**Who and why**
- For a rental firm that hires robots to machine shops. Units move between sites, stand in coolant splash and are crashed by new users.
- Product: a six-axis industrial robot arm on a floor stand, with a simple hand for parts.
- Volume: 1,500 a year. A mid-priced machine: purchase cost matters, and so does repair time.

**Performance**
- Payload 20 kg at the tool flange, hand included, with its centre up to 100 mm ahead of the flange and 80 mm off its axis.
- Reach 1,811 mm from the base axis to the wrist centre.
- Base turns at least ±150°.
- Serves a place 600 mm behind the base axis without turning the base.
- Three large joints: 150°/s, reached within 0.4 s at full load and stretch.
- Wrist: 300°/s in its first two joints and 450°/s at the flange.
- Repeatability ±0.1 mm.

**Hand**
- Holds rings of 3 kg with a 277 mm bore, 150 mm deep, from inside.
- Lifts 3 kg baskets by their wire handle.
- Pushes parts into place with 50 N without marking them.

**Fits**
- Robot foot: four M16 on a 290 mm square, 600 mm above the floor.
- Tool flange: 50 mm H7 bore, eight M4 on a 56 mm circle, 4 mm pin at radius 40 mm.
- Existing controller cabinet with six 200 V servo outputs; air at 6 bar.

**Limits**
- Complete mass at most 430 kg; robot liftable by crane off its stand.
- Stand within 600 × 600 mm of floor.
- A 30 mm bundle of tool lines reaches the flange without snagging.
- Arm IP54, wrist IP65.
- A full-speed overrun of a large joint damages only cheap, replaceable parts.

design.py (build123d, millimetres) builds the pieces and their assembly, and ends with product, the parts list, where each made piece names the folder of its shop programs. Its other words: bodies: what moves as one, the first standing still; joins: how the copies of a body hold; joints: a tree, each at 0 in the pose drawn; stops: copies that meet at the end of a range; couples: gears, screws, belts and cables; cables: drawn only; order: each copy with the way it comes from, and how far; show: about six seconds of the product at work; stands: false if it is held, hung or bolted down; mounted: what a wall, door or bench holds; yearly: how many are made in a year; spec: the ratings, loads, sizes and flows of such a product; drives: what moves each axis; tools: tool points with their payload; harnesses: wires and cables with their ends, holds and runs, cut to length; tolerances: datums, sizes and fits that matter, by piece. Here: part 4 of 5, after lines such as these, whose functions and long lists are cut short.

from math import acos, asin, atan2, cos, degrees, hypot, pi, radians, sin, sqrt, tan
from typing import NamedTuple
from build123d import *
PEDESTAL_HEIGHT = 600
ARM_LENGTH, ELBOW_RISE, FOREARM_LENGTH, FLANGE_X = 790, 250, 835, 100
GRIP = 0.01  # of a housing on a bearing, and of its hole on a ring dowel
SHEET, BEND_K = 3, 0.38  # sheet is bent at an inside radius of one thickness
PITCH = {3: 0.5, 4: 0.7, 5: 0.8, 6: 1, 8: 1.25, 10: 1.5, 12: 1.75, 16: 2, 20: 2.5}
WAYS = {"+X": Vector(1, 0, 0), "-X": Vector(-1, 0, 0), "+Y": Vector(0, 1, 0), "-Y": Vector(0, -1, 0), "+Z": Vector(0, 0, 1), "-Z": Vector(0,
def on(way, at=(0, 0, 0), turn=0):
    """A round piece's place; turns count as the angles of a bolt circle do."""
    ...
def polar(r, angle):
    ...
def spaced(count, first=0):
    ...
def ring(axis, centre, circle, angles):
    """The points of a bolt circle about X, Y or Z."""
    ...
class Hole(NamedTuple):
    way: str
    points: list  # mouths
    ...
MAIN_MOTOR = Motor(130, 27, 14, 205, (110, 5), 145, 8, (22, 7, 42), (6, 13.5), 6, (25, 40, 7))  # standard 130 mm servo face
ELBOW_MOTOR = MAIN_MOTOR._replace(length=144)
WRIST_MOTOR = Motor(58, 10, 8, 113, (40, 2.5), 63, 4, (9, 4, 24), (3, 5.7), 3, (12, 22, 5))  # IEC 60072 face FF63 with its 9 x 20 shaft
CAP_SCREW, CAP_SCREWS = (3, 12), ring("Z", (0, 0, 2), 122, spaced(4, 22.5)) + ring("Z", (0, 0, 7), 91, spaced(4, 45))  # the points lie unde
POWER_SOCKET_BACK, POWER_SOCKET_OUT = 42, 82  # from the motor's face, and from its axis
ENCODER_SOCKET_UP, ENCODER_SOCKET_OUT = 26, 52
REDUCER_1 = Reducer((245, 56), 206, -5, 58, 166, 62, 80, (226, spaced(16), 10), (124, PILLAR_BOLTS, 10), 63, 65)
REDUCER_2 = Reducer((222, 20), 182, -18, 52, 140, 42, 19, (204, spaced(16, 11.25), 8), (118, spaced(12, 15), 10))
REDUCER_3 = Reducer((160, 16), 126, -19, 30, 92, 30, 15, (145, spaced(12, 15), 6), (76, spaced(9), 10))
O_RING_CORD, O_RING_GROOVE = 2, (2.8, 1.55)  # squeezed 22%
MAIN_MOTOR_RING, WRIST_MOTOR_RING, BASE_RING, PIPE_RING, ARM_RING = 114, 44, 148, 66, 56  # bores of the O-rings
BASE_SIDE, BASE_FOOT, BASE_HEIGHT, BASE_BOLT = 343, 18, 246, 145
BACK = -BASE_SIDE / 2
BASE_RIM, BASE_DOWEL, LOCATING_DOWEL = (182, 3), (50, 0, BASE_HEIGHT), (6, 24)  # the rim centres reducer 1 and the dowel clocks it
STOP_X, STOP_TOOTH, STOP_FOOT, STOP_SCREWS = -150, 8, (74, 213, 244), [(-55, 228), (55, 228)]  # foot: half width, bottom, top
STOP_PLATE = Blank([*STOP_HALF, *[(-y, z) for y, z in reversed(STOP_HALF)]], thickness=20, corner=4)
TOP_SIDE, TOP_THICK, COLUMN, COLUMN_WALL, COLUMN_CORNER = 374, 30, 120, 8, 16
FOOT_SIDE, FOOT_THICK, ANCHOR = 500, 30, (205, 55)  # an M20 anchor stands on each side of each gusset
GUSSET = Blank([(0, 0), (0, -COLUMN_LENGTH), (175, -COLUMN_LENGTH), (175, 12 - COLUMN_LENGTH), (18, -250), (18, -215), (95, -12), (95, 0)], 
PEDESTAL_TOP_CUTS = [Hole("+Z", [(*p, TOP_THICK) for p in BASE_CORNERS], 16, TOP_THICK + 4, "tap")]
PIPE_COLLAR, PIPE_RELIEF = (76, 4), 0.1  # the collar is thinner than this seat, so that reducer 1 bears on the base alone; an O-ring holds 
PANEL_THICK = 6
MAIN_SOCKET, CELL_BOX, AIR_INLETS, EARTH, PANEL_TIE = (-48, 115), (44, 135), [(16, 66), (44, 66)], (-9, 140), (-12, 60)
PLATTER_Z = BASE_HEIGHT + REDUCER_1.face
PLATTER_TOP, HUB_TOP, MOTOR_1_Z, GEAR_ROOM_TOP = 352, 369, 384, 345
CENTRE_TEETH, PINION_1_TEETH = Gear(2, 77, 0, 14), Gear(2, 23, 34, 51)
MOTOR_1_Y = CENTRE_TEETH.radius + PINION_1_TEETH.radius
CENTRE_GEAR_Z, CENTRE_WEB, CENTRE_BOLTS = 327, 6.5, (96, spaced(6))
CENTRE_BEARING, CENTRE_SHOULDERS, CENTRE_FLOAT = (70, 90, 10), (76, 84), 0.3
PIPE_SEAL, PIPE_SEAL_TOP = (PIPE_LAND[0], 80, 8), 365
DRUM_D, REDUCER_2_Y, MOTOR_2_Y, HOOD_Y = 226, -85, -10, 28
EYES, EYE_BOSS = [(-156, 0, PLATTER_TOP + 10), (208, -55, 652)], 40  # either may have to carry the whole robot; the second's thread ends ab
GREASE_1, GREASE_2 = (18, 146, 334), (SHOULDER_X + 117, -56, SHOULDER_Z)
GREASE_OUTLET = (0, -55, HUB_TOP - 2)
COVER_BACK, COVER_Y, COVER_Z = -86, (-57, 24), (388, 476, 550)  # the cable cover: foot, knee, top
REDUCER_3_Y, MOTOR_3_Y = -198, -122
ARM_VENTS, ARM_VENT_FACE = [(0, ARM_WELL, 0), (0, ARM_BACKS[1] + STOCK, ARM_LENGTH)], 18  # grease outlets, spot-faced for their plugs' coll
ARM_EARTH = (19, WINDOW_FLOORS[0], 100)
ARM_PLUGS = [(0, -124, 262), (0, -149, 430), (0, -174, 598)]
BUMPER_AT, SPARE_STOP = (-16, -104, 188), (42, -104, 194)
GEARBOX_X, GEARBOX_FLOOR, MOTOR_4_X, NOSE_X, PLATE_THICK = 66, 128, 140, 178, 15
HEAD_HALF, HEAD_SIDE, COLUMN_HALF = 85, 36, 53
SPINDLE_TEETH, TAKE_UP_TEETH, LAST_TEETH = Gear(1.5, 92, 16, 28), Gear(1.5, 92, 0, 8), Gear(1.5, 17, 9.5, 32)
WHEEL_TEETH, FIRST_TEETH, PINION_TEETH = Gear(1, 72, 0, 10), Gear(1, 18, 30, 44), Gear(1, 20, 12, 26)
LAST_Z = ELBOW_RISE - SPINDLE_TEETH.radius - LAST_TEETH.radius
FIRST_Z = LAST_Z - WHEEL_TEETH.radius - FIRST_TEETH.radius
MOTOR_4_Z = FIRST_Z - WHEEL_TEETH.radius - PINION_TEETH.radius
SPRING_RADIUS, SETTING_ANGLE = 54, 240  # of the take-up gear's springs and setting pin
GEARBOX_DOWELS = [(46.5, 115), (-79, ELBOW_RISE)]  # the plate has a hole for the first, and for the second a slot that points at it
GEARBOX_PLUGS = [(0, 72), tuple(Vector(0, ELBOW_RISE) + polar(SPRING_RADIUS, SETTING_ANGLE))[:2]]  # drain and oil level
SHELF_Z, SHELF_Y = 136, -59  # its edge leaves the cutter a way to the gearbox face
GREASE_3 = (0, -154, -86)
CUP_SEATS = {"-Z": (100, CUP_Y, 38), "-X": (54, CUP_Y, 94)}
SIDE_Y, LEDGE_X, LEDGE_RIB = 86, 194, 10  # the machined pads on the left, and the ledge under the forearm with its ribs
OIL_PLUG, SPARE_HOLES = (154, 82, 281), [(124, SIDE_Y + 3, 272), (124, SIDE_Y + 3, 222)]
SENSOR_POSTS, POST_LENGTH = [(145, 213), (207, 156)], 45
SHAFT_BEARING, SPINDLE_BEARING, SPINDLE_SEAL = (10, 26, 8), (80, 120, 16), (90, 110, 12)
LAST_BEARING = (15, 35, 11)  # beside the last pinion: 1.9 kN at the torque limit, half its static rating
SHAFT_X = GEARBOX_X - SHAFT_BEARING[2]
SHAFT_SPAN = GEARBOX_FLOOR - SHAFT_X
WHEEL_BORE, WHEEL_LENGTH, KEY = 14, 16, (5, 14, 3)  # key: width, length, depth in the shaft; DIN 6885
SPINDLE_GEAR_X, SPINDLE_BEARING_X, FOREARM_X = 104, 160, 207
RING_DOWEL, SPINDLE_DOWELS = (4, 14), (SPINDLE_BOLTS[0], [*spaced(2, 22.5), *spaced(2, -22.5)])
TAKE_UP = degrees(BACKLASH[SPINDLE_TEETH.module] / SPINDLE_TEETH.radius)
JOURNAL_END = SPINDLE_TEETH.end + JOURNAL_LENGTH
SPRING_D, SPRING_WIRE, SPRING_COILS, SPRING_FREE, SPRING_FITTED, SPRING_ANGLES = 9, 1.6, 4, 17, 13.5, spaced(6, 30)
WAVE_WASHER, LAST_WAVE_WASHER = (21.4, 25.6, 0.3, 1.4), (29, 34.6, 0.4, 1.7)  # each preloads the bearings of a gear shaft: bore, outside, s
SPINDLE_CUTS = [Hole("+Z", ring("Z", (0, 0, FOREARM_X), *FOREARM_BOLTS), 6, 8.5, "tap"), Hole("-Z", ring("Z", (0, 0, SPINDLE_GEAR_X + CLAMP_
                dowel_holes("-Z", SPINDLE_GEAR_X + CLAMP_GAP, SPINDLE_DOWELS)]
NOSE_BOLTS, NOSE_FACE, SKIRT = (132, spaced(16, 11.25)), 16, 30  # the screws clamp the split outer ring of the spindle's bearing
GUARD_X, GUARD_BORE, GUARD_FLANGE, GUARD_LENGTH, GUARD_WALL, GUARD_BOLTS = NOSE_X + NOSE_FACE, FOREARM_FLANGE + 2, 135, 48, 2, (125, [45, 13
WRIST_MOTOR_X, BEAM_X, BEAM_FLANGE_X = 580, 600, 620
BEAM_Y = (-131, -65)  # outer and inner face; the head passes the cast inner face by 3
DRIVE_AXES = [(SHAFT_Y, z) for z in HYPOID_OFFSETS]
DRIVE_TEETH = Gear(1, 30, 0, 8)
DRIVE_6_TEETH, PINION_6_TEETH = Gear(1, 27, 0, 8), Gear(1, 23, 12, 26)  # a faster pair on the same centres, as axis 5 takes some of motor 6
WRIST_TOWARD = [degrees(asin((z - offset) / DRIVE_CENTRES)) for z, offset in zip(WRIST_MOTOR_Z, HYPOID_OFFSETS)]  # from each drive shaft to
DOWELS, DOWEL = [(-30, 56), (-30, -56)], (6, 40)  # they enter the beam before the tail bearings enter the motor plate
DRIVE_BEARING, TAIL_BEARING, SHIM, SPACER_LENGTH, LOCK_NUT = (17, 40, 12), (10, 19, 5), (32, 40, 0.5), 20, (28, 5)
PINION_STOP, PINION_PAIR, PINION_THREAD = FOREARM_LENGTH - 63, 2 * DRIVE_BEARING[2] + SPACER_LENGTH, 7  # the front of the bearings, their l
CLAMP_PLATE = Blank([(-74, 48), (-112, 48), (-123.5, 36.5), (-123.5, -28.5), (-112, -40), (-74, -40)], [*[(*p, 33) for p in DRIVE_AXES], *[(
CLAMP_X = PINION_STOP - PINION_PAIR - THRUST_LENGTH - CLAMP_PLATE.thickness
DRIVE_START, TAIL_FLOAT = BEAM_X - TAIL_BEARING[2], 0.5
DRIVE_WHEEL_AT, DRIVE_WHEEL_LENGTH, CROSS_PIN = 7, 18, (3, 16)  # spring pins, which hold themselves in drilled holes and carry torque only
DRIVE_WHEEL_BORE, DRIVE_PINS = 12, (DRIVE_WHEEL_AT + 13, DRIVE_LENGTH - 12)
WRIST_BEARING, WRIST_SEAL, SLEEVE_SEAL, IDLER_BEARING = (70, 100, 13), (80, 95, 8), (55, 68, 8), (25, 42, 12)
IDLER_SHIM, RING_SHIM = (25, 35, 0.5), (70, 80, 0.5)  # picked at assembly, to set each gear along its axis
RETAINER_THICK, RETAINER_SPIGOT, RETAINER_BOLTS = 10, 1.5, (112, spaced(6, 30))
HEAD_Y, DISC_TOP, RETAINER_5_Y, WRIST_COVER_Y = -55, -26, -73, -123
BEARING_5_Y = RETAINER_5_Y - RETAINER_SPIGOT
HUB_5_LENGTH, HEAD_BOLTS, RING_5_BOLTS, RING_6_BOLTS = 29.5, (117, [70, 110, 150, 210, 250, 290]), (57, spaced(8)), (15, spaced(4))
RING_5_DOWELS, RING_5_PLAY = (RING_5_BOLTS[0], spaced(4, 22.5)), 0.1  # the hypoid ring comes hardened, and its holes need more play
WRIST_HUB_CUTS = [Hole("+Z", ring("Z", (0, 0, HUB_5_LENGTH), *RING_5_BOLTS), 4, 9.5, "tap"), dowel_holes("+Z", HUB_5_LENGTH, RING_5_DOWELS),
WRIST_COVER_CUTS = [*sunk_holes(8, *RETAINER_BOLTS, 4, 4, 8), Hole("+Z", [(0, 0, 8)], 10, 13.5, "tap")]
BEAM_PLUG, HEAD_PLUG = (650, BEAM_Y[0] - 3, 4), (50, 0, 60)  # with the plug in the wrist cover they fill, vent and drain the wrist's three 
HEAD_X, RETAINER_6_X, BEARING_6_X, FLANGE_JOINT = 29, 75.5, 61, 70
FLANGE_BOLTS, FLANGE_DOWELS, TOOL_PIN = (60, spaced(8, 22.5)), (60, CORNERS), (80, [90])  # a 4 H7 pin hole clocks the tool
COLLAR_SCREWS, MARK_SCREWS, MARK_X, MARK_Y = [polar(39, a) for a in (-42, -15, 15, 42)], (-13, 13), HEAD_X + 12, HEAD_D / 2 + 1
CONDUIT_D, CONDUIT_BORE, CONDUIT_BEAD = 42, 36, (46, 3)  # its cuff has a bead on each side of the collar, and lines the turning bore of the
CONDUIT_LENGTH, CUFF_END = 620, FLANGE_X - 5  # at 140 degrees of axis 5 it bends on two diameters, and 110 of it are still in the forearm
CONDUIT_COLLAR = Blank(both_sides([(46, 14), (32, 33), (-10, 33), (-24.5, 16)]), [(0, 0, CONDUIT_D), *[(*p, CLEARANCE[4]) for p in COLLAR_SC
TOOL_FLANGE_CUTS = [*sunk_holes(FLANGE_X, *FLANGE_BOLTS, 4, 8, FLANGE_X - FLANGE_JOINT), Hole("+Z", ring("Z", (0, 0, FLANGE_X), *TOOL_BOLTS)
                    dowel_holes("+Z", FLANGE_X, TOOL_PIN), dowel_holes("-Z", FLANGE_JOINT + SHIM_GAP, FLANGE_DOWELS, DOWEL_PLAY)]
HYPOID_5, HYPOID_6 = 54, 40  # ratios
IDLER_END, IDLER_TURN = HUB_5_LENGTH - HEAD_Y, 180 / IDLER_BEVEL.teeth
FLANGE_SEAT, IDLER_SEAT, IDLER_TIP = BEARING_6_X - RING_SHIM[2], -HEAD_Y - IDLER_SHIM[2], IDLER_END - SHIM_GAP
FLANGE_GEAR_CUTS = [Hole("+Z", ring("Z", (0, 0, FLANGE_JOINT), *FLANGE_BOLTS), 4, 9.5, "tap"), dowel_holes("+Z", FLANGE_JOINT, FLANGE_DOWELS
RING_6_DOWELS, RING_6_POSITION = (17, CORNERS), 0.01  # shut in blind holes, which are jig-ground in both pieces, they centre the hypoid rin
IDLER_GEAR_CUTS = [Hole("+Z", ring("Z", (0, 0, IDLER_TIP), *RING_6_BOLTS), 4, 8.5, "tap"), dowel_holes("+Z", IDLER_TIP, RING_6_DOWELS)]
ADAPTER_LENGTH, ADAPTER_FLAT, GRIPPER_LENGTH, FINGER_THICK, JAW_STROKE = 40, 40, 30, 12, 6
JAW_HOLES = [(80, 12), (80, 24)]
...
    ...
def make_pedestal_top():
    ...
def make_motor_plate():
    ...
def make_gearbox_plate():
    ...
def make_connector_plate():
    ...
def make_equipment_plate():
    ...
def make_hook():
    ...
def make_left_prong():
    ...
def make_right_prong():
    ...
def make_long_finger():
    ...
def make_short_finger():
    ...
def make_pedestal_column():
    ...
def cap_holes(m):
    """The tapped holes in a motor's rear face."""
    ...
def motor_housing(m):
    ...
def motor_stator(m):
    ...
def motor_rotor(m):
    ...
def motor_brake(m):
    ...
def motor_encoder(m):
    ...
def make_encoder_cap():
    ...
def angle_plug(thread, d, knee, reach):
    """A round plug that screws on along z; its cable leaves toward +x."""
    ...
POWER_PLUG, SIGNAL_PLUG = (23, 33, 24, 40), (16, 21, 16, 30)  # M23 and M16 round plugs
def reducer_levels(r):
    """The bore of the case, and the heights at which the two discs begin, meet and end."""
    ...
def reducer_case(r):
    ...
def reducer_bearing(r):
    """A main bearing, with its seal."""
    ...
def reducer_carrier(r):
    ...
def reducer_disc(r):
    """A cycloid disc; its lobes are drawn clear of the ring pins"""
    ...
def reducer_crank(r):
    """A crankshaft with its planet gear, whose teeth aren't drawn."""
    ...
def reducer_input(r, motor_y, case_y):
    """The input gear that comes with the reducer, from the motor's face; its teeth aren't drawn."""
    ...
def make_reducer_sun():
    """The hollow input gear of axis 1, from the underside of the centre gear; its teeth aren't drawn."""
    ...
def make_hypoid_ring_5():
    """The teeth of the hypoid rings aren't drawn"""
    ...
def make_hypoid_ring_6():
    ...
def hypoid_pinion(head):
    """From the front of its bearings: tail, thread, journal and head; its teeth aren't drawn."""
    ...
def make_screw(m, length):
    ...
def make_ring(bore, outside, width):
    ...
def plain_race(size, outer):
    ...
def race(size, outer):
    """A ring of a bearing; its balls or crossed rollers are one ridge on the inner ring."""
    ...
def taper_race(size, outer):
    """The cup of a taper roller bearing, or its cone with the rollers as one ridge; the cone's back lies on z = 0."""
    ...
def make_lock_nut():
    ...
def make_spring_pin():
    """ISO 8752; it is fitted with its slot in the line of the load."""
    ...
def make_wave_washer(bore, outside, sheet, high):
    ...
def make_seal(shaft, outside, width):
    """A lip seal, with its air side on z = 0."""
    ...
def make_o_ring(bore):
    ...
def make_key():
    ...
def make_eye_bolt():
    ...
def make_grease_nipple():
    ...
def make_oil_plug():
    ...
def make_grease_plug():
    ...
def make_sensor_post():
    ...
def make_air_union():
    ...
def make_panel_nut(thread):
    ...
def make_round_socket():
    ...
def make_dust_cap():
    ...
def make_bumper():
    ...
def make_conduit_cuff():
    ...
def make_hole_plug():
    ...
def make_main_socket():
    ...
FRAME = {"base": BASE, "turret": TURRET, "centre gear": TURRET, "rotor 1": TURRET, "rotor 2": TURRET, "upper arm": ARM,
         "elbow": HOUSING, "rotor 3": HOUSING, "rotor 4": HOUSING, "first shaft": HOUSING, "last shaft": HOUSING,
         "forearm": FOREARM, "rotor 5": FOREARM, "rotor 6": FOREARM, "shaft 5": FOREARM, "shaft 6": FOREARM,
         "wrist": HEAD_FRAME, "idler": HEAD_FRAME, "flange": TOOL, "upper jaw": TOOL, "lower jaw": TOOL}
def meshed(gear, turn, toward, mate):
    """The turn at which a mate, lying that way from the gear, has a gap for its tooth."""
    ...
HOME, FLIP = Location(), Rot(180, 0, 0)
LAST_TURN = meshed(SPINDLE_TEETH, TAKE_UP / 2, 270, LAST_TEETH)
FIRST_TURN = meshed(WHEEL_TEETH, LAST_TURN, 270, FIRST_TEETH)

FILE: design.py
MOTORS = {  # body, way of the shaft, face, turn of the housing, turn of the rotor
    1: ("turret", "-Z", (0, MOTOR_1_Y, MOTOR_1_Z), 0, meshed(CENTRE_TEETH, 90, 90, PINION_1_TEETH)),
    2: ("turret", "-Y", SHOULDER(MOTOR_2_Y), 0, 0),
    3: ("elbow", "-Y", (0, MOTOR_3_Y, 0), 0, 0),
    4: ("elbow", "-X", (MOTOR_4_X, 0, MOTOR_4_Z), 180, meshed(WHEEL_TEETH, FIRST_TURN, 270, PINION_TEETH)),
    5: ("forearm", "+X", WRIST_MOTORS[0], 90, meshed(DRIVE_TEETH, 0, WRIST_TOWARD[0], PINION_TEETH)),
    6: ("forearm", "+X", WRIST_MOTORS[1], 90, meshed(DRIVE_6_TEETH, 0, WRIST_TOWARD[1], PINION_6_TEETH)),
}
REDUCERS = {  # case, carrier
    1: (("turret", on("-Z", (0, 0, PLATTER_Z))), ("base", on("-Z", (0, 0, PLATTER_Z)))),
    2: (("turret", on("-Y", SHOULDER(REDUCER_2_Y))), ("upper arm", on("-Y", (0, REDUCER_2_Y, 0)))),
    3: (("elbow", on("-Y", (0, REDUCER_3_Y, 0))), ("upper arm", on("-Y", ELBOW(REDUCER_3_Y)))),
}
GEAR_SHAFTS = [("first shaft", on("+X", (SHAFT_X, 0, FIRST_Z), FIRST_TURN)), ("last shaft", on("+X", (SHAFT_X, 0, LAST_Z), LAST_TURN))]
DRIVE_SHAFTS = [(f"shaft {n}", on("+X", (DRIVE_START, *p))) for n, p in zip((5, 6), DRIVE_AXES)]
PINIONS = [(body, at * Pos(0, 0, PINION_STOP - DRIVE_START)) for body, at in DRIVE_SHAFTS]


def stators(*axes):
    return [(MOTORS[n][0], on(*MOTORS[n][1:4])) for n in axes]


def rotors(*axes):
    return [(f"rotor {n}", on(*MOTORS[n][1:3], MOTORS[n][4])) for n in axes]


def shifted(places, *moves, body=None):
    """Places further along their own z, or moved by a location."""
    return [(body or b, at * (m if isinstance(m, Location) else Pos(0, 0, m))) for b, at in places for m in moves]


def pad_on(end, angle):
    return Pos(end) * Rot(0, 0, angle)


PIECES, PLACES = {}, {}
YELLOW, GREY, WHITE, BLACK = "#f2c318 paint", "#53585a paint", "#e9e6dc paint", "#141414 paint"
IRON, DUCTILE_IRON, CAST_ALUMINIUM, ALUMINIUM, GEAR_STEEL = "cast iron", "ductile iron", "aluminium A356", "aluminium 6061-T6", "case-hardening steel 16MnCr5"
SHAFT_STEEL, SHEET_STEEL, PLATE_STEEL = "alloy steel 42CrMo4", "structural steel S355", "mild steel S235"

def thread(way, at, d, depth, male=False, pitch=None):
    return {"male": male, "d": d, "pitch": pitch or PITCH[d], "from": list(at), "to": list(Vector(at) - WAYS[way] * depth)}


def made(name, material, finish, places, cuts=()):
    PIECES[name] = {"folder": name.lower().replace(" ", "_").replace("-", "_"), "material": material, "finish": finish,
                    "threads": [thread(c.way, p, c.d, c.depth) for c in cuts if isinstance(c, Hole) and c.kind == "tap" for p in c.points]}
    PLACES[name] = places


def bought(name, sold_as, places, material=None, finish=None, grams=None, threads=None):
    entry = {"bought": sold_as, "material": material, "finish": finish, "grams": grams, "threads": threads}
    PIECES[name], PLACES[name] = {k: v for k, v in entry.items() if v}, places


def bearing(name, sold_as, places, housing, grams=(None, None)):
    bought(f"{name} inner ring", sold_as, places, "bearing steel", "ground steel", grams[0])
    bought(f"{name} outer ring", sold_as, shifted(places, 0, body=housing), "bearing steel", "ground steel", grams[1])


made("Pedestal foot", PLATE_STEEL, WHITE, [("base", Pos(0, 0, -PEDESTAL_HEIGHT))])
made("Pedestal column", PLATE_STEEL, WHITE, [("base", Pos(0, 0, FOOT_THICK - PEDESTAL_HEIGHT))])
made("Pedestal top", PLATE_STEEL, WHITE, [("base", Pos(0, 0, -TOP_THICK))], PEDESTAL_TOP_CUTS)
made("Gusset", PLATE_STEEL, WHITE, [("base", Rot(0, 0, a) * on("-Y", (COLUMN / 2, GUSSET.thickness / 2, -TOP_THICK))) for a in spaced(4)])
made("Base", IRON, GREY, [("base", HOME)], BASE_CUTS)
made("Connector plate", PLATE_STEEL, GREY, [("base", on("+X", (PANEL_X, 0, 0)))], CONNECTOR_PLATE_CUTS)
made("Stop plate", SHEET_STEEL, GREY, [("base", on("+X", (STOP_X - STOP_PLATE.thickness, 0, 0)))])
made("Cable pipe", "steel C45", "steel", [("base", Pos(0, 0, BASE_HEIGHT - PIPE_COLLAR[1]))])
made("Turret", DUCTILE_IRON, YELLOW, [("turret", HOME)], TURRET_CUTS)
made("Centre gear", GEAR_STEEL, "steel", [("centre gear", on("+Z", (0, 0, CENTRE_GEAR_Z), 90))])
made("Axis 1 pinion", GEAR_STEEL, "steel", shifted(rotors(1), MAIN_MOTOR.shaft[1]))
made("Cable cover", SHEET_STEEL, YELLOW, [("turret", on("+X", (COVER_BACK, 0, 0)))])
made("Upper arm", DUCTILE_IRON, YELLOW, [("upper arm", HOME)], ARM_CUTS)
made("Elbow housing", CAST_ALUMINIUM, YELLOW, [("elbow", HOME)], ELBOW_CUTS)
made("Gearbox plate", ALUMINIUM, GREY, [("elbow", on("+X", (GEARBOX_X - PLATE_THICK, 0, 0)))], GEARBOX_PLATE_CUTS)
made("Nose ring", ALUMINIUM, YELLOW, [("elbow", on("+X", ROLL(NOSE_X)))], NOSE_RING_CUTS)
made("Wire guard", "ABS V0", "black plastic", [("elbow", on("+X", ROLL(GUARD_X)))])
made("Crush cup", "aluminium 6063-T6", "aluminium", [("elbow", on(way, at)) for way, at in CUP_SEATS.items()])
made("Connector box", SHEET_STEEL, YELLOW, [("elbow", on("-Y", (0, BOX_Y, 0)))])
made("Box hanger", SHEET_STEEL, YELLOW, [("elbow", on("-Y", (0, SIDE_Y + SHEET, 0)))])
made("Cuff plate", SHEET_STEEL, BLACK, [("elbow", on("-Y", (0, HEAD_HALF + SHEET, 0)))])
made("Sensor box", SHEET_STEEL, YELLOW, [("elbow", on("-Y", (0, SENSOR_Y, 0)))])
made("Equipment plate", PLATE_STEEL, "zinc steel", [("elbow", Pos(0, 0, SHELF_Z))], EQUIPMENT_PLATE_CUTS)
made("Motor pinion", GEAR_STEEL, "steel", shifted(rotors(4, 5), WRIST_MOTOR.shaft[1]))
made("Axis 6 pinion", GEAR_STEEL, "steel", shifted(rotors(6), WRIST_MOTOR.shaft[1]))
made("First shaft", GEAR_STEEL, "steel", GEAR_SHAFTS[:1])
made("Last shaft", GEAR_STEEL, "steel", GEAR_SHAFTS[1:])
made("Gear wheel", GEAR_STEEL, "steel", shifted(GEAR_SHAFTS[:1], Pos(0, 0, FIRST_TEETH.end + WHEEL_LENGTH) * FLIP) + shifted(GEAR_SHAFTS[1:], LAST_TEETH.end))
made("Spindle", SHAFT_STEEL, "steel", [("forearm", on("+X"))], SPINDLE_CUTS)
made("Spindle gear", GEAR_STEEL, "steel", [("forearm", on("-X", (SPINDLE_GEAR_X, 0, 0)))])
made("Take-up gear", GEAR_STEEL, "steel", [("forearm", on("-X", (SPINDLE_GEAR_X - SPINDLE_TEETH.end, 0, 0), TAKE_UP))])
made("Take-up spring", "spring steel", "steel", [("forearm", Rot(a, 0, 0) * Pos(SPINDLE_GEAR_X - SPINDLE_TEETH.end, SPRING_RADIUS, -SPRING_FITTED / 2)) for a in SPRING_ANGLES])
made("Keeper", SHEET_STEEL, "steel", shifted(PLACES["Spindle gear"], JOURNAL_END))
made("Spindle sleeve", "steel C45", "steel", [("forearm", on("+X", (SPINDLE_GEAR_X, 0, 0)))])
made("Forearm", CAST_ALUMINIUM, YELLOW, [("forearm", HOME)], FOREARM_CUTS + FOREARM_JIG_HOLES)
made("Coil sleeve", "ABS V0", "black plastic", [("forearm", HOME), ("forearm", FLIP)])
made("Motor plate", ALUMINIUM, YELLOW, [("forearm", on("+X", (WRIST_MOTOR_X, 0, 0)))], MOTOR_PLATE_CUTS)
made("Left cover", "ABS V0", "#f2c318 plastic", [("forearm", HOME)])
made("Right cover", "ABS V0", "#f2c318 plastic", [("forearm", HOME)])
made("Wrist beam", CAST_ALUMINIUM, YELLOW, [("forearm", HOME)], BEAM_CUTS)
made("Wrist cover", ALUMINIUM, YELLOW, [("forearm", on("-Y", WRIST(WRIST_COVER_Y), 30))], WRIST_COVER_CUTS)
made("Drive shaft", SHAFT_STEEL, "steel", DRIVE_SHAFTS)
made("Drive wheel", GEAR_STEEL, "steel", shifted(DRIVE_SHAFTS[:1], DRIVE_WHEEL_AT))
made("Axis 6 wheel", GEAR_STEEL, "steel", shifted(DRIVE_SHAFTS[1:], DRIVE_WHEEL_AT))
made("Inner spacer", "steel C45", "steel", shifted(PINIONS, DRIVE_BEARING[2] - PINION_PAIR))
made("Outer spacer", "steel C45", "steel", shifted(PLACES["Inner spacer"], 0, body="forearm"))
made("Thrust ring", "steel C45", "steel", [("forearm", on("+X", (CLAMP_X + CLAMP_PLATE.thickness, *p))) for p in DRIVE_AXES])
made("Clamp plate", SHEET_STEEL, "steel", [("forearm", on("+X", (CLAMP_X, 0, 0)))])
made("Bearing retainer", ALUMINIUM, YELLOW, [("forearm", on("+Y", WRIST(RETAINER_5_Y))), ("wrist", on("+X", (RETAINER_6_X, 0, 0)))])
made("Wrist hub", SHAFT_STEEL, YELLOW, [("wrist", on("-Y", (0, HEAD_Y, 0)))], WRIST_HUB_CUTS)
made("Wrist head", CAST_ALUMINIUM, YELLOW, [("wrist", HOME)], HEAD_CUTS)
made("Idler gear", GEAR_STEEL, "steel", [("idler", on("-Y", turn=IDLER_TURN))], IDLER_GEAR_CUTS)
made("Idler spacer", "steel C45", "steel", shifted(PLACES["Idler gear"], IDLER_BEARING[2] - HEAD_Y))
made("Conduit collar", "acetal (POM)", "black plastic", [("wrist", on("+X", (HEAD_X - CONDUIT_COLLAR.thickness, 0, 0)))])
made("Mark plate", SHEET_STEEL, YELLOW, [("wrist", on("-Y", (0, MARK_Y + SHEET, 0)))])
made("Flange gear", GEAR_STEEL, "steel", [("flange", on("+X", (-FLANGE_X, 0, 0)))], FLANGE_GEAR_CUTS)
made("Tool flange", SHAFT_STEEL, "blackened steel", PLACES["Flange gear"], TOOL_FLANGE_CUTS)
made("Gripper adapter", ALUMINIUM, "aluminium", [("flange", on("+X"))], ADAPTER_CUTS)
made("Hook", ALUMINIUM, "aluminium", [("flange", on("-Y", (0, -ADAPTER_FLAT, 0)))])
made("Left prong", ALUMINIUM, "aluminium", [("flange", on("-Y", (0, ADAPTER_FLAT + FINGER_THICK, 0)))])
made("Right prong", ALUMINIUM, "aluminium", PLACES["Hook"])
made("Long finger", ALUMINIUM, "aluminium", [("upper jaw", on("-Y", (0, FINGER_THICK / 2, 0)))])
made("Short finger", ALUMINIUM, "aluminium", [("lower jaw", on("-Y", (0, FINGER_THICK / 2, 0)))])
made("Tie bracket", SHEET_STEEL, "zinc steel", [(body, on(*place)) for body, *place in BRACKETS])
made("Tie strap", SHEET_STEEL, "zinc steel", [(body, on(*place)) for body, *place in STRAPS])

for name, m, axes, rating, grams in (("Main motor", MAIN_MOTOR, (1, 2), "2 kW, 9.5 N m, 30 N m peak, 4500 rpm at most", 9700), ("Elbow motor", ELBOW_MOTOR, (3,), "1.2 kW, 5.7 N m, 16 N m peak, 4500 rpm at most", 6700),
                                     ("Wrist motor", WRIST_MOTOR, (4, 5, 6), "400 W, 1.3 N m, 3.8 N m peak, 6000 rpm at most", 1800)):
    sold_as = f"AC servo motor 200 V {rating}, {'IP67' if m is WRIST_MOTOR else 'IP65'}, with shaft oil seal, 24 V spring brake and absolute encoder"
    bought(f"{name} housing", sold_as, stators(*axes), "aluminium", BLACK, 0.25 * grams,
           None if m is WRIST_MOTOR else [thread("-Y", (0, -POWER_SOCKET_OUT, -POWER_SOCKET_BACK), POWER_PLUG[0], 10, True, 1), *[thread(h.way, h.points[0], h.d, h.depth) for h in cap_holes(m)]])
    bought(f"{name} stator", sold_as, stators(*axes), "copper", "copper", 0.38 * grams)
    bought(f"{name} rotor", sold_as, rotors(*axes), "steel", "steel", 0.22 * grams, [thread("+Z", (0, 0, m.shaft[2]), m.end_screw, 2.5 * m.end_screw)])
    bought(f"{name} seal", sold_as, shifted(stators(*axes), m.spigot[1] - m.seal[2]), "rubber", "black rubber", round(m.seal[0] * m.seal[2] / 12))
    bought(f"{name} brake", sold_as, stators(*axes), "steel", "zinc steel", 0.13 * grams)
    bought(f"{name} encoder", sold_as, shifted(stators(*axes), Pos(0, 0, -m.length) * FLIP), "PBT", "black plastic", 0.02 * grams)
    if m is not WRIST_MOTOR:
        bought(f"{name} cap", sold_as, PLACES[f"{name} encoder"], "PBT", "#dd2f45 plastic", 200, [thread("+Y", (0, ENCODER_SOCKET_OUT, ENCODER_SOCKET_UP), SIGNAL_PLUG[0], 10, True, 1)])

for n, r, rating, grams in ((1, REDUCER_1, "980 N m, hollow", 19500), (2, REDUCER_2, "1225 N m", 13900), (3, REDUCER_3, "412 N m", 6300)):
    sold_as, (case, carrier) = f"two-stage cycloidal reducer with main bearings and input gear, {r.ratio:.4g}:1, {rating}", REDUCERS[n]
    _, low, middle, high = reducer_levels(r)
    bought(f"Reducer {n} case", sold_as, [case], "steel", BLACK, 0.38 * grams, r.hollow and [thread("-Z", p, r.case_bolts[2], 22) for p in ring("Z", (0, 0, 0), *r.case_bolts[:2])])
    bought(f"Reducer {n} main bearing", sold_as, shifted([case], low - 11, high + 1), "bearing steel", "ground steel", 0.03 * grams)
    bought(f"Reducer {n} carrier", sold_as, [carrier], "steel", "steel", 0.32 * grams, not r.hollow and [thread("+Z", p, r.carrier_bolts[2], 14) for p in ring("Z", (0, 0, r.face), *r.carrier_bolts[:2])])
    bought(f"Reducer {n} disc", sold_as, shifted([carrier], low + 0.1, Pos(0, 0, middle + 0.9) * Rot(0, 0, 120)), "bearing steel", "ground steel", 0.08 * grams)
    bought(f"Reducer {n} crank", sold_as, shifted([carrier], *[Pos(polar(r.cranks, a)) for a in spaced(3)]), "bearing steel", "steel", 0.015 * grams)
    bought(f"Reducer {n} input gear", sold_as, PLACES["Centre gear"] if r.hollow else rotors(n), "steel", "steel", 680 if r.hollow else 250,
           r.hollow and [thread("+Z", p, 5, 6) for p in ring("Z", (0, 0, 0), *CENTRE_BOLTS)])
    bought(f"Reducer {n} O-ring", f"ORING {r.spigot + 2}x{O_RING_CORD}", shifted([case], O_RING_GROOVE[1] / 2))
    if r.hollow:  # a 6814 comes fitted under the planets
        bearing(f"Reducer {n} centre bearing", sold_as, [("centre gear", Pos(0, 0, PLATTER_Z - r.back - CENTRE_BEARING[2]))], "base", (50, 85))

PINION_1_END, PINION_END = MAIN_MOTOR.shaft[1] + PINION_1_TEETH.end, WRIST_MOTOR.shaft[1] + PINION_TEETH.end
LARGE_WASHER, SMALL_WASHER, LOCK_WASHER = (6.4, 30, 3), (3.2, 12, 1.5), (5.3, 10, 0.6)
CAPS = PLACES["Main motor cap"] + PLACES["Elbow motor cap"]
SOCKETS = [("elbow", on("+Y", (TOOL_SOCKET[0], BOX_Y, TOOL_SOCKET[1]), 115)), ("elbow", on("-X", (SENSOR_X[0], SENSOR_Y - SENSOR_SOCKET[0], SENSOR_SOCKET[1])))]
UNIONS = [*[("base", on("-X", (PANEL_X, *p))) for p in AIR_INLETS], ("elbow", on("+Y", (AIR_OUTLET[0], BOX_Y, AIR_OUTLET[1])))]
SIGNAL_THREAD = [thread("+Z", (0, 0, 0), SIGNAL_PLUG[0], 8, pitch=1)]
CARRIER_FACES = [p for n, r in enumerate((REDUCER_1, REDUCER_2, REDUCER_3), 1) for p in shifted(PLACES[f"Reducer {n} carrier"], r.face)]
for name, bore, places in (("Motor", MAIN_MOTOR_RING, stators(1, 2, 3)), ("Wrist motor", WRIST_MOTOR_RING, stators(4, 5, 6)),
                          ("Base", BASE_RING, CARRIER_FACES[:1]), ("Pipe", PIPE_RING, CARRIER_FACES[:1]), ("Arm", ARM_RING, CARRIER_FACES[1:])):
    bought(f"{name} O-ring", f"ORING {bore}x{O_RING_CORD}", shifted(places, -O_RING_GROOVE[1] / 2))
bought("Axis 1 pinion washer", "shaft end washer 6.4 x 30 x 3", shifted(rotors(1), PINION_1_END), "steel", "zinc steel", 16)
bought("Axis 1 pinion screw", "ISO4762 M6x30", shifted(rotors(1), PINION_1_END + LARGE_WASHER[2]))
bought("Input gear screw", "ISO4762 M6x25", shifted(rotors(2, 3), MOTOR_2_Y - REDUCER_2_Y + REDUCER_2.back - 1))
bought("Encoder cap screw", "ISO4762 M{}x{}".format(*CAP_SCREW), shifted(CAPS, *map(Pos, CAP_SCREWS)), finish="blackened steel")
bought("Motor pinion washer", "shaft end washer 3.2 x 12 x 1.5", shifted(rotors(4, 5, 6), PINION_END), "steel", "zinc steel", 1)
bought("Motor pinion screw", "ISO4762 M3x12", shifted(rotors(4, 5, 6), PINION_END + SMALL_WASHER[2]))
bought("Power plug", "angled servo power plug M23, 6 pins, 630 V 30 A", [p for n, turn in ((1, 0), (2, -90), (3, 0)) for p in shifted(stators(n), on("-Y", (0, -POWER_SOCKET_OUT, -POWER_SOCKET_BACK), turn))],
       "zinc", "black plastic", 140, [thread("+Z", (0, 0, 0), POWER_PLUG[0], 8, pitch=1)])
bought("Signal plug", "angled signal plug M16, 10 pins, 60 V 3 A", [p for cap, turn in zip(CAPS, (0, 180, 0)) for p in shifted([cap], on("+Y", (0, ENCODER_SOCKET_OUT, ENCODER_SOCKET_UP), turn))] + shifted(SOCKETS[:1], 15),
       "zinc", "black plastic", 45, SIGNAL_THREAD)
bearing("Centre bearing", "deep groove ball bearing 6814, 70 x 90 x 10", [("centre gear", Pos(0, 0, GEAR_ROOM_TOP))], "turret", (50, 85))
bearing("Shaft bearing", "BEARING 6000", shifted(GEAR_SHAFTS[:1], SHAFT_SPAN, 0) + shifted(GEAR_SHAFTS[1:], SHAFT_SPAN), "elbow")
bearing("Last bearing", "deep groove ball bearing 6202, 15 x 35 x 11", shifted(GEAR_SHAFTS[1:], SHAFT_BEARING[2] - LAST_BEARING[2]), "elbow", (17, 28))
bearing("Spindle bearing", "crossed roller bearing 80 x 120 x 16, split outer ring, 42.1 kN", [("forearm", on("+X", (SPINDLE_BEARING_X, 0, 0)))], "forearm", (300, 400))
bearing("Drive bearing", "angular contact ball bearing 7203 B, 17 x 40 x 12, for paired mounting, 11 kN", shifted(PINIONS, -DRIVE_BEARING[2], -PINION_PAIR), "forearm", (25, 40))
bearing("Tail bearing", "deep groove ball bearing 6800, 10 x 19 x 5", DRIVE_SHAFTS, "forearm", (2, 3))
bearing("Wrist bearing", "crossed roller bearing 70 x 100 x 13, split outer ring, 27.7 kN", [("wrist", on("-Y", (0, BEARING_5_Y, 0))), ("flange", on("+X", (BEARING_6_X - FLANGE_X, 0, 0)))], "wrist", (150, 200))
bearing("Idler bearing", "taper roller bearing 32905, 25 x 42 x 12, 21 kN", shifted(PLACES["Idler gear"], -HEAD_Y, Pos(0, 0, IDLER_END - IDLER_SHIM[2]) * FLIP), "wrist", (42, 22))
PLACES["Spindle bearing outer ring"] = [("elbow", on("+X", ROLL(SPINDLE_BEARING_X)))]
PLACES["Wrist bearing outer ring"] = [("forearm", on("-Y", WRIST(BEARING_5_Y))), ("wrist", on("+X", (BEARING_6_X, 0, 0)))]
for name, size, places in (("Pipe seal", PIPE_SEAL, [("turret", on("-Z", (0, 0, PIPE_SEAL_TOP))), ("elbow", on("+X", ROLL(GEARBOX_X - PLATE_THICK + 2)))]),
                           ("Spindle seal", SPINDLE_SEAL, [("elbow", on("-X", ROLL(NOSE_X + NOSE_FACE)))]),
                           ("Wrist seal", WRIST_SEAL, shifted(PLACES["Bearing retainer"], Pos(0, 0, RETAINER_THICK) * FLIP)), ("Sleeve seal", SLEEVE_SEAL, [("wrist", on("+X", (30.5, 0, 0)))])):
    bought(name, "rotary shaft seal {} x {} x {}, type A, nbr".format(*size), places, "rubber", "black rubber", round(size[0] * size[2] / 12))
for n, ratio, body in ((5, HYPOID_5, "wrist"), (6, HYPOID_6, "idler")):
    sold_as = f"high-ratio hypoid reducer set {ratio}:1, ring and pinion lapped as a pair" + f", dowel holes jig-ground to position {RING_6_POSITION}" * (n == 6)
    bought(f"Hypoid ring {n}", sold_as, [(body, on("-Y", (0, -IDLER_END, 0), IDLER_TURN * (n == 6)))], "steel", "ground steel", 280 if n == 5 else 170)
    bought(f"Hypoid pinion {n}", sold_as, [PINIONS[n - 5]], "steel", "ground steel", 185, [thread("+Z", (0, 0, -PINION_PAIR), DRIVE_BEARING[0], PINION_THREAD, True, 1)])
bought("Lock nut", "lock nut DIN 981 KM3, M17 x 1, set with thread locker", shifted(PINIONS, Pos(0, 0, -PINION_PAIR) * FLIP), "steel", "steel", 12, [thread("+Z", (0, 0, LOCK_NUT[1]), DRIVE_BEARING[0], LOCK_NUT[1], pitch=1)])
bought("Pinion shim", "shim ring 32 x 40 x 0.5", shifted(PINIONS, 0, body="forearm"), "steel", "steel", 1.8)
bought("Idler shim", "shim ring DIN 988 25 x 35 x 0.5", shifted(PLACES["Idler gear"], IDLER_SEAT, IDLER_END - IDLER_SHIM[2]), "steel", "steel", 1.8)
bought("Ring shim", "shim ring 70 x 80 x 0.5", [("wrist", on("-Y", (0, BEARING_5_Y - WRIST_BEARING[2], 0))), *shifted(PLACES["Flange gear"], FLANGE_SEAT)], "steel", "steel", 4.6)
bought("Wave washer", "wave spring washer for bearing 6000, 25.6 x 21.4 x 0.3, 40 N", shifted(GEAR_SHAFTS[:1], -WAVE_WASHER[3], body="elbow"), "spring steel", "blackened steel", 0.4)
bought("Last wave washer", "wave spring washer for bearing 6202, 34.6 x 29 x 0.4, 60 N", shifted(PLACES["Last bearing outer ring"], -LAST_WAVE_WASHER[3]), "spring steel", "blackened steel", 0.9)
bought("Cross pin", "slotted spring pin ISO 8752 3 x 16, heavy duty, 6.32 kN", shifted(DRIVE_SHAFTS, *[on("+X", (CROSS_PIN[1] / 2, 0, z), 90) for z in DRIVE_PINS]), "spring steel", "oiled spring steel", 0.53)
PIECES["Wave washer"]["flexible"] = PIECES["Last wave washer"]["flexible"] = PIECES["Cross pin"]["flexible"] = True
bought("Dowel", "ISO2338 6x40", [("forearm", on("+X", (WRIST_MOTOR_X - 6, *p))) for p in DOWELS])
bought("Locating dowel", "ISO2338 6x24", shifted([("base", Pos(BASE_DOWEL)), *[("elbow", on("+X", (GEARBOX_X, *p))) for p in GEARBOX_DOWELS]], -LOCATING_DOWEL[1] / 2))
DOWELLED = {"Idler gear": (IDLER_END, RING_6_DOWELS), "Spindle": (SPINDLE_GEAR_X, SPINDLE_DOWELS), "Wrist hub": (HUB_5_LENGTH, RING_5_DOWELS), "Flange gear": (FLANGE_JOINT, FLANGE_DOWELS), "Gripper adapter": (0, TOOL_PIN)}
DOWEL_HOSTS = [host for host, (_, (_, angles)) in DOWELLED.items() for _ in angles]
bought("Ring dowel", "hardened dowel pin ISO 8734, 4 m6 x 14", [p for host, (z, pattern) in DOWELLED.items() for p in shifted(PLACES[host], *map(Pos, ring("Z", (0, 0, z - RING_DOWEL[1] / 2), *pattern)))],
       "hardened steel", "ground steel", 1.4)
bought("Key", "parallel key DIN 6885 A 5 x 5 x 14", [(body, at * key_plane(teeth).location) for (body, at), teeth in zip(GEAR_SHAFTS, (FIRST_TEETH, LAST_TEETH))], "steel", "steel", 2.5)
bought("Eye bolt", "eye bolt DIN580 M16, 700 kg, steel C15E, zinc-plated", [("turret", Pos(p)) for p in EYES], "forged steel C15E", "zinc steel", 280, [thread("+Z", (0, 0, 0), 16, 27, True)])
bought("Grease nipple", "grease nipple DIN 71412 A M10", [("turret", on("+Y", GREASE_1)), ("turret", on("+X", GREASE_2)), ("elbow", on("-Z", GREASE_3))], "steel", "blackened steel", 9, [thread("+Z", (0, 0, 0), 10, 6, True)])
bought("Oil plug", "screw plug M16 with sealing collar", [("elbow", on("+Y", OIL_PLUG))], "steel", "zinc steel", 24, [thread("+Z", (0, 0, 0), 16, 10, True)])

PLUGS = [*[("upper arm", on("-Y", p)) for p in ARM_VENTS], ("turret", Pos(GREASE_OUTLET)), *[("elbow", on("-X", (GEARBOX_X - PLATE_THICK, *p))) for p in GEARBOX_PLUGS],
         ("forearm", on("-Y", BEAM_PLUG)), ("forearm", on("-Y", WRIST(BEAM_Y[0]))), ("wrist", Pos(HEAD_PLUG))]
bought("Grease plug", "screw plug M10 with sealing collar", PLUGS, "steel", "zinc steel", 8, [thread("+Z", (0, 0, 0), 10, 10, True)])
bought("Bumper", "stop bumper 50 x 26, rubber on a steel core", [("upper arm", on("+Y", BUMPER_AT))], "steel", "black rubber", 180)
bought("Hole plug", "push-in hole plug 32", [("upper arm", on("+Y", p)) for p in ARM_PLUGS], "rubber", "black rubber", 5)
bought("Conduit cuff", f"kink-proof rubber conduit {CONDUIT_D} x {CONDUIT_BORE} on a spring wire helix, bend radius 60, {CONDUIT_LENGTH} long, with a moulded cuff at one end",
       [("wrist", on("+X"))], "rubber", "black rubber", 260)
bought("Sensor post", "hexagon standoff M5 x 45, male and female", [("elbow", on("+Y", (x, SIDE_Y, z))) for x, z in SENSOR_POSTS], "steel", "zinc steel", 19,
       [thread("+Z", (0, 0, 0), 5, 8, True), thread("+Z", (0, 0, POST_LENGTH), 5, 11)])
bought("Round socket", "round panel socket M16, 10 pins, 60 V 3 A, IP67, with a cup that is potted after soldering", SOCKETS, "zinc", "black plastic", 35, [thread("+Z", (0, 0, 0), 20, 14, True, 1), thread("+Z", (0, 0, 15), SIGNAL_PLUG[0], 10, True, 1)])
bought("Socket nut", "panel nut M20 x 1", shifted(SOCKETS, -SHEET - 4), "brass", "nickel", 8, [thread("+Z", (0, 0, 4), 20, 4, pitch=1)])
bought("Dust cap", "screw-on dust cap for a round socket M16", shifted(SOCKETS[1:], 15), "PE", "#dd2f45 plastic", 10, SIGNAL_THREAD)
bought("Air union", "push-in bulkhead union M12 x 1", UNIONS, "brass", "nickel", 30, [thread("+Z", (0, 0, 0), 12, 14, True, 1)])
bought("Union nut", "panel nut M12 x 1", shifted(UNIONS[:2], -PANEL_THICK - 4) + shifted(UNIONS[2:], -SHEET - 4), "brass", "nickel", 5, [thread("+Z", (0, 0, 4), 12, 4, pitch=1)])
bought("Main socket", "heavy-duty bulkhead socket, size 24 B, with six crimp modules: three of 4 x 40 A 830 V, one of 12 x 10 A 250 V, and two of 25 and 36 x 4 A 50 V",
       [("base", on("-X", (PANEL_X, *MAIN_SOCKET)))], "aluminium", "grey paint", 450)
bought("Battery box", "panel battery box with four alkaline C cells, 6 V, and a 0.5 A resettable fuse", [("base", on("-X", (PANEL_X, *CELL_BOX)))], "ABS", "black plastic", 380)
bought("Earth lock washer", "toothed lock washer DIN 6797 A 5.3", [("base", on("+X", (BACK, *EARTH))), ("upper arm", on("-Y", ARM_EARTH))], "spring steel", "zinc steel", 0.25)
bought("Earth screw", "ISO4762 M5x8", shifted(PLACES["Earth lock washer"], LOCK_WASHER[2]))
bought("Valve unit", "5/2 double solenoid valve unit 24 V 2 W, in its case", [("elbow", Pos(VALVE_AT))], "aluminium", "#b9bdc2 paint", 420)
GRIPPER = "parallel gripper with a double-acting air cylinder, 6 mm a jaw, 300 N at 6 bar"
bought("Gripper body", GRIPPER, [("flange", on("+X", (ADAPTER_LENGTH, 0, 0)))], "aluminium", "aluminium", 330)
for name, side in (("Upper jaw", 1), ("Lower jaw", -1)):
    bought(name, GRIPPER, [(name.lower(), HOME)], "steel", "steel", 70, [thread("+Y", (x, -FINGER_THICK / 2, side * z), 5, 10) for x, z in JAW_HOLES])
PADDED = {"Left prong": LEFT_TIP, "Right prong": RIGHT_TIP, "Long finger": LONG_TIP, "Short finger": SHORT_TIP}
bought("Finger pad", "dip-moulded flat grip 18 x 12 x 52", [p for name, t in PADDED.items() for p in shifted(PLACES[name], pad_on(*t))], "rubber", "black rubber", 14)
bought("Tie screw", "ISO4762 M5x10", shifted(PLACES["Tie bracket"] + PLACES["Tie strap"], *[Pos(*p, SHEET) for p in TIE_SCREWS]))
for name, bolts in BOLTS.items():
    bought(name, f"ISO4762 M{bolts.m}x{bolts.length}", [(bolts.body, on(bolts.way, p)) for p in bolts.points], finish="zinc steel" if name in ("Collar screw", "Mark plate screw") else "blackened steel")


def copies(name, piece):
    return [FRAME[body] * at * piece for body, at in PLACES[name]]


def screws(name):
    return copies(name, make_screw(BOLTS[name].m, BOLTS[name].length))


if __name__ == "__main__":
    assembly = Compound(children=[
        *copies("Pedestal foot", make_pedestal_foot()),  # Pedestal foot
        *copies("Pedestal column", make_pedestal_column()),  # Pedestal column
        *copies("Pedestal top", make_pedestal_top()),  # Pedestal top
        *copies("Gusset", make_gusset()),  # Gusset
        *copies("Base", make_base()),  # Base
        *copies("Connector plate", make_connector_plate()),  # Connector plate
        *copies("Cable pipe", make_cable_pipe()),  # Cable pipe
        *copies("Turret", make_turret()),  # Turret
        *copies("Centre gear", make_centre_gear()),  # Centre gear
        *copies("Axis 1 pinion", make_axis_1_pinion()),  # Axis 1 pinion
        *copies("Cable cover", make_cable_cover()),  # Cable cover
        *copies("Upper arm", make_upper_arm()),  # Upper arm
        *copies("Elbow housing", make_elbow_housing()),  # Elbow housing
        *copies("Gearbox plate", make_gearbox_plate()),  # Gearbox plate
        *copies("Nose ring", make_nose_ring()),  # Nose ring
        *copies("Connector box", make_connector_box()),  # Connector box
        *copies("Sensor box", make_sensor_box()),  # Sensor box
        *copies("Equipment plate", make_equipment_plate()),  # Equipment plate
        *copies("Motor pinion", make_motor_pinion()),  # Motor pinion
        *copies("Axis 6 pinion", make_axis_6_pinion()),  # Axis 6 pinion
        *copies("First shaft", make_first_shaft()),  # First shaft
        *copies("Last shaft", make_last_shaft()),  # Last shaft
        *copies("Gear wheel", make_gear_wheel()),  # Gear wheel
        *copies("Spindle", make_spindle()),  # Spindle
        *copies("Spindle gear", make_spindle_gear()),  # Spindle gear
        *copies("Spindle sleeve", make_spindle_sleeve()),  # Spindle sleeve
        *copies("Forearm", make_forearm()),  # Forearm
        *copies("Motor plate", make_motor_plate()),  # Motor plate
        *copies("Left cover", make_left_cover()),  # Left cover
        *copies("Right cover", make_right_cover()),  # Right cover
        *copies("Wrist beam", make_wrist_beam()),  # Wrist beam
        *copies("Wrist cover", make_wrist_cover()),  # Wrist cover
        *copies("Drive shaft", make_drive_shaft()),  # Drive shaft
        *copies("Drive wheel", make_drive_wheel()),  # Drive wheel
        *copies("Axis 6 wheel", make_axis_6_wheel()),  # Axis 6 wheel
        *copies("Bearing retainer", make_bearing_retainer()),  # Bearing retainer
        *copies("Wrist hub", make_wrist_hub()),  # Wrist hub
        *copies("Wrist head", make_wrist_head()),  # Wrist head
        *copies("Idler gear", make_idler_gear()),  # Idler gear
        *copies("Flange gear", make_flange_gear()),  # Flange gear
        *copies("Tool flange", make_tool_flange()),  # Tool flange
        *copies("Gripper adapter", make_gripper_adapter()),  # Gripper adapter
        *copies("Hook", make_hook()),  # Hook
        *copies("Left prong", make_left_prong()),  # Left prong
        *copies("Right prong", make_right_prong()),  # Right prong
        *copies("Long finger", make_long_finger()),  # Long finger
        *copies("Short finger", make_short_finger()),  # Short finger
        *copies("Tie bracket", make_tie_bracket()),  # Tie bracket
        *copies("Tie strap", make_tie_strap()),  # Tie strap
        *copies("Stop plate", make_stop_plate()),  # Stop plate
        *copies("Take-up gear", make_take_up_gear()),  # Take-up gear
        *copies("Coil sleeve", make_coil_sleeve()),  # Coil sleeve
        *copies("Inner spacer", make_inner_spacer()),  # Inner spacer
        *copies("Outer spacer", make_outer_spacer()),  # Outer spacer
        *copies("Thrust ring", make_thrust_ring()),  # Thrust ring
        *copies("Clamp plate", make_clamp_plate()),  # Clamp plate
        *copies("Idler spacer", make_idler_spacer()),  # Idler spacer
        *copies("Conduit collar", make_conduit_collar()),  # Conduit collar
        *copies("Mark plate", make_mark_plate()),  # Mark plate
        *copies("Take-up spring", make_take_up_spring()),  # Take-up spring
        *copies("Keeper", make_keeper()),  # Keeper
        *copies("Wire guard", make_wire_guard()),  # Wire guard
        *copies("Crush cup", make_crush_cup()),  # Crush cup
        *copies("Box hanger", make_box_hanger()),  # Box hanger
        *copies("Cuff plate", make_cuff_plate()),  # Cuff plate
        *copies("Main motor housing", motor_housing(MAIN_MOTOR)),  # Main motor housing
        *copies("Main motor stator", motor_stator(MAIN_MOTOR)),  # Main motor stator
        *copies("Main motor rotor", motor_rotor(MAIN_MOTOR)),  # Main motor rotor
        *copies("Main motor seal", make_seal(*MAIN_MOTOR.seal)),  # Main motor seal
        *copies("Main motor brake", motor_brake(MAIN_MOTOR)),  # Main motor brake
        *copies("Main motor encoder", motor_encoder(MAIN_MOTOR)),  # Main motor encoder
        *copies("Main motor cap", make_encoder_cap()),  # Main motor cap
        *copies("Elbow motor housing", motor_housing(ELBOW_MOTOR)),  # Elbow motor housing
        *copies("Elbow motor stator", motor_stator(ELBOW_MOTOR)),  # Elbow motor stator
        *copies("Elbow motor rotor", motor_rotor(ELBOW_MOTOR)),  # Elbow motor rotor
        *copies("Elbow motor seal", make_seal(*ELBOW_MOTOR.seal)),  # Elbow motor seal
        *copies("Elbow motor brake", motor_brake(ELBOW_MOTOR)),  # Elbow motor brake
        *copies("Elbow motor encoder", motor_encoder(ELBOW_MOTOR)),  # Elbow motor encoder
        *copies("Elbow motor cap", make_encoder_cap()),  # Elbow motor cap
        *copies("Wrist motor housing", motor_housing(WRIST_MOTOR)),  # Wrist motor housing
        *copies("Wrist motor stator", motor_stator(WRIST_MOTOR)),  # Wrist motor stator
        *copies("Wrist motor rotor", motor_rotor(WRIST_MOTOR)),  # Wrist motor rotor
        *copies("Wrist motor seal", make_seal(*WRIST_MOTOR.seal)),  # Wrist motor seal
        *copies("Wrist motor brake", motor_brake(WRIST_MOTOR)),  # Wrist motor brake
        *copies("Wrist motor encoder", motor_encoder(WRIST_MOTOR)),  # Wrist motor encoder
        *copies("Reducer 1 case", reducer_case(REDUCER_1)),  # Reducer 1 case
        *copies("Reducer 1 main bearing", reducer_bearing(REDUCER_1)),  # Reducer 1 main bearing
        *copies("Reducer 1 carrier", reducer_carrier(REDUCER_1)),  # Reducer 1 carrier
        *copies("Reducer 1 disc", reducer_disc(REDUCER_1)),  # Reducer 1 disc
        *copies("Reducer 1 crank", reducer_crank(REDUCER_1)),  # Reducer 1 crank
        *copies("Reducer 1 input gear", make_reducer_sun()),  # Reducer 1 input gear
        *copies("Reducer 1 centre bearing inner ring", race(CENTRE_BEARING, False)),  # Reducer 1 centre bearing inner ring
        *copies("Reducer 1 centre bearing outer ring", race(CENTRE_BEARING, True)),  # Reducer 1 centre bearing outer ring
        *copies("Reducer 1 O-ring", make_o_ring(REDUCER_1.spigot + 2)),  # Reducer 1 O-ring
        *copies("Reducer 2 case", reducer_case(REDUCER_2)),  # Reducer 2 case
        *copies("Reducer 2 main bearing", reducer_bearing(REDUCER_2)),  # Reducer 2 main bearing
        *copies("Reducer 2 carrier", reducer_carrier(REDUCER_2)),  # Reducer 2 carrier
        *copies("Reducer 2 disc", reducer_disc(REDUCER_2)),  # Reducer 2 disc
        *copies("Reducer 2 crank", reducer_crank(REDUCER_2)),  # Reducer 2 crank
        *copies("Reducer 2 input gear", reducer_input(REDUCER_2, MOTOR_2_Y, REDUCER_2_Y)),  # Reducer 2 input gear
        *copies("Reducer 2 O-ring", make_o_ring(REDUCER_2.spigot + 2)),  # Reducer 2 O-ring
        *copies("Reducer 3 case", reducer_case(REDUCER_3)),  # Reducer 3 case
        *copies("Reducer 3 main bearing", reducer_bearing(REDUCER_3)),  # Reducer 3 main bearing
        *copies("Reducer 3 carrier", reducer_carrier(REDUCER_3)),  # Reducer 3 carrier
        *copies("Reducer 3 disc", reducer_disc(REDUCER_3)),  # Reducer 3 disc
        *copies("Reducer 3 crank", reducer_crank(REDUCER_3)),  # Reducer 3 crank
        *copies("Reducer 3 input gear", reducer_input(REDUCER_3, MOTOR_3_Y, REDUCER_3_Y)),  # Reducer 3 input gear
        *copies("Reducer 3 O-ring", make_o_ring(REDUCER_3.spigot + 2)),  # Reducer 3 O-ring
        *copies("Motor O-ring", make_o_ring(MAIN_MOTOR_RING)),  # Motor O-ring
        *copies("Wrist motor O-ring", make_o_ring(WRIST_MOTOR_RING)),  # Wrist motor O-ring
        *copies("Base O-ring", make_o_ring(BASE_RING)),  # Base O-ring
        *copies("Pipe O-ring", make_o_ring(PIPE_RING)),  # Pipe O-ring
        *copies("Arm O-ring", make_o_ring(ARM_RING)),  # Arm O-ring
        *copies("Axis 1 pinion washer", make_ring(*LARGE_WASHER)),  # Axis 1 pinion washer
        *copies("Axis 1 pinion screw", make_screw(6, 30)),  # Axis 1 pinion screw
        *copies("Input gear screw", make_screw(6, 25)),  # Input gear screw
        *copies("Encoder cap screw", make_screw(*CAP_SCREW)),  # Encoder cap screw
        *copies("Motor pinion washer", make_ring(*SMALL_WASHER)),  # Motor pinion washer
        *copies("Motor pinion screw", make_screw(3, 12)),  # Motor pinion screw
        *copies("Power plug", angle_plug(*POWER_PLUG)),  # Power plug
        *copies("Signal plug", angle_plug(*SIGNAL_PLUG)),  # Signal plug
        *copies("Centre bearing inner ring", race(CENTRE_BEARING, False)),  # Centre bearing inner ring
        *copies("Centre bearing outer ring", race(CENTRE_BEARING, True)),  # Centre bearing outer ring
        *copies("Shaft bearing inner ring", plain_race(SHAFT_BEARING, False)),  # Shaft bearing inner ring
        *copies("Shaft bearing outer ring", plain_race(SHAFT_BEARING, True)),  # Shaft bearing outer ring
        *copies("Last bearing inner ring", race(LAST_BEARING, False)),  # Last bearing inner ring
        *copies("Last bearing outer ring", race(LAST_BEARING, True)),  # Last bearing outer ring
        *copies("Spindle bearing inner ring", race(SPINDLE_BEARING, False)),  # Spindle bearing inner ring
        *copies("Spindle bearing outer ring", race(SPINDLE_BEARING, True)),  # Spindle bearing outer ring
        *copies("Drive bearing inner ring", race(DRIVE_BEARING, False)),  # Drive bearing inner ring
        *copies("Drive bearing outer ring", race(DRIVE_BEARING, True)),  # Drive bearing outer ring
        *copies("Tail bearing inner ring", race(TAIL_BEARING, False)),  # Tail bearing inner ring
        *copies("Tail bearing outer ring", race(TAIL_BEARING, True)),  # Tail bearing outer ring
        *copies("Wrist bearing inner ring", race(WRIST_BEARING, False)),  # Wrist bearing inner ring
        *copies("Wrist bearing outer ring", race(WRIST_BEARING, True)),  # Wrist bearing outer ring
        *copies("Idler bearing inner ring", taper_race(IDLER_BEARING, False)),  # Idler bearing inner ring
        *copies("Idler bearing outer ring", taper_race(IDLER_BEARING, True)),  # Idler bearing outer ring
        *copies("Pipe seal", make_seal(*PIPE_SEAL)),  # Pipe seal
        *copies("Spindle seal", make_seal(*SPINDLE_SEAL)),  # Spindle seal
        *copies("Wrist seal", make_seal(*WRIST_SEAL)),  # Wrist seal
        *copies("Sleeve seal", make_seal(*SLEEVE_SEAL)),  # Sleeve seal
        *copies("Hypoid ring 5", make_hypoid_ring_5()),  # Hypoid ring 5
        *copies("Hypoid pinion 5", hypoid_pinion([(22, 18), (14, 24), (15.4, 38)])),  # Hypoid pinion 5
        *copies("Hypoid ring 6", make_hypoid_ring_6()),  # Hypoid ring 6
        *copies("Hypoid pinion 6", hypoid_pinion([(22, 16), (14, 33), (11.4, 49)])),  # Hypoid pinion 6
        *copies("Pinion shim", make_ring(*SHIM)),  # Pinion shim
        *copies("Idler shim", make_ring(*IDLER_SHIM)),  # Idler shim
        *copies("Ring shim", make_ring(*RING_SHIM)),  # Ring shim
        *copies("Lock nut", make_lock_nut()),  # Lock nut
        *copies("Wave washer", make_wave_washer(*WAVE_WASHER)),  # Wave washer
        *copies("Last wave washer", make_wave_washer(*LAST_WAVE_WASHER)),  # Last wave washer
        *copies("Locating dowel", make_ring(0, *LOCATING_DOWEL)),  # Locating dowel
        *copies("Cross pin", make_spring_pin()),  # Cross pin
        *copies("Dowel", make_ring(0, *DOWEL)),  # Dowel
        *copies("Ring dowel", make_ring(0, RING_DOWEL[0] + GRIP, RING_DOWEL[1])),  # Ring dowel
        *copies("Key", make_key()),  # Key

        *copies("Eye bolt", make_eye_bolt()),  # Eye bolt
        *copies("Grease nipple", make_grease_nipple()),  # Grease nipple
        *copies("Oil plug", make_oil_plug()),  # Oil plug
        *copies("Grease plug", make_grease_plug()),  # Grease plug
        *copies("Bumper", make_bumper()),  # Bumper
        *copies("Hole plug", make_hole_plug()),  # Hole plug
        *copies("Conduit cuff", make_conduit_cuff()),  # Conduit cuff
        *copies("Sensor post", make_sensor_post()),  # Sensor post
        *copies("Round socket", make_round_socket()),  # Round socket
        *copies("Socket nut", make_panel_nut(20)),  # Socket nut
        *copies("Dust cap", make_dust_cap()),  # Dust cap
        *copies("Air union", make_air_union()),  # Air union
        *copies("Union nut", make_panel_nut(12)),  # Union nut
        *copies("Main socket", make_main_socket()),  # Main socket
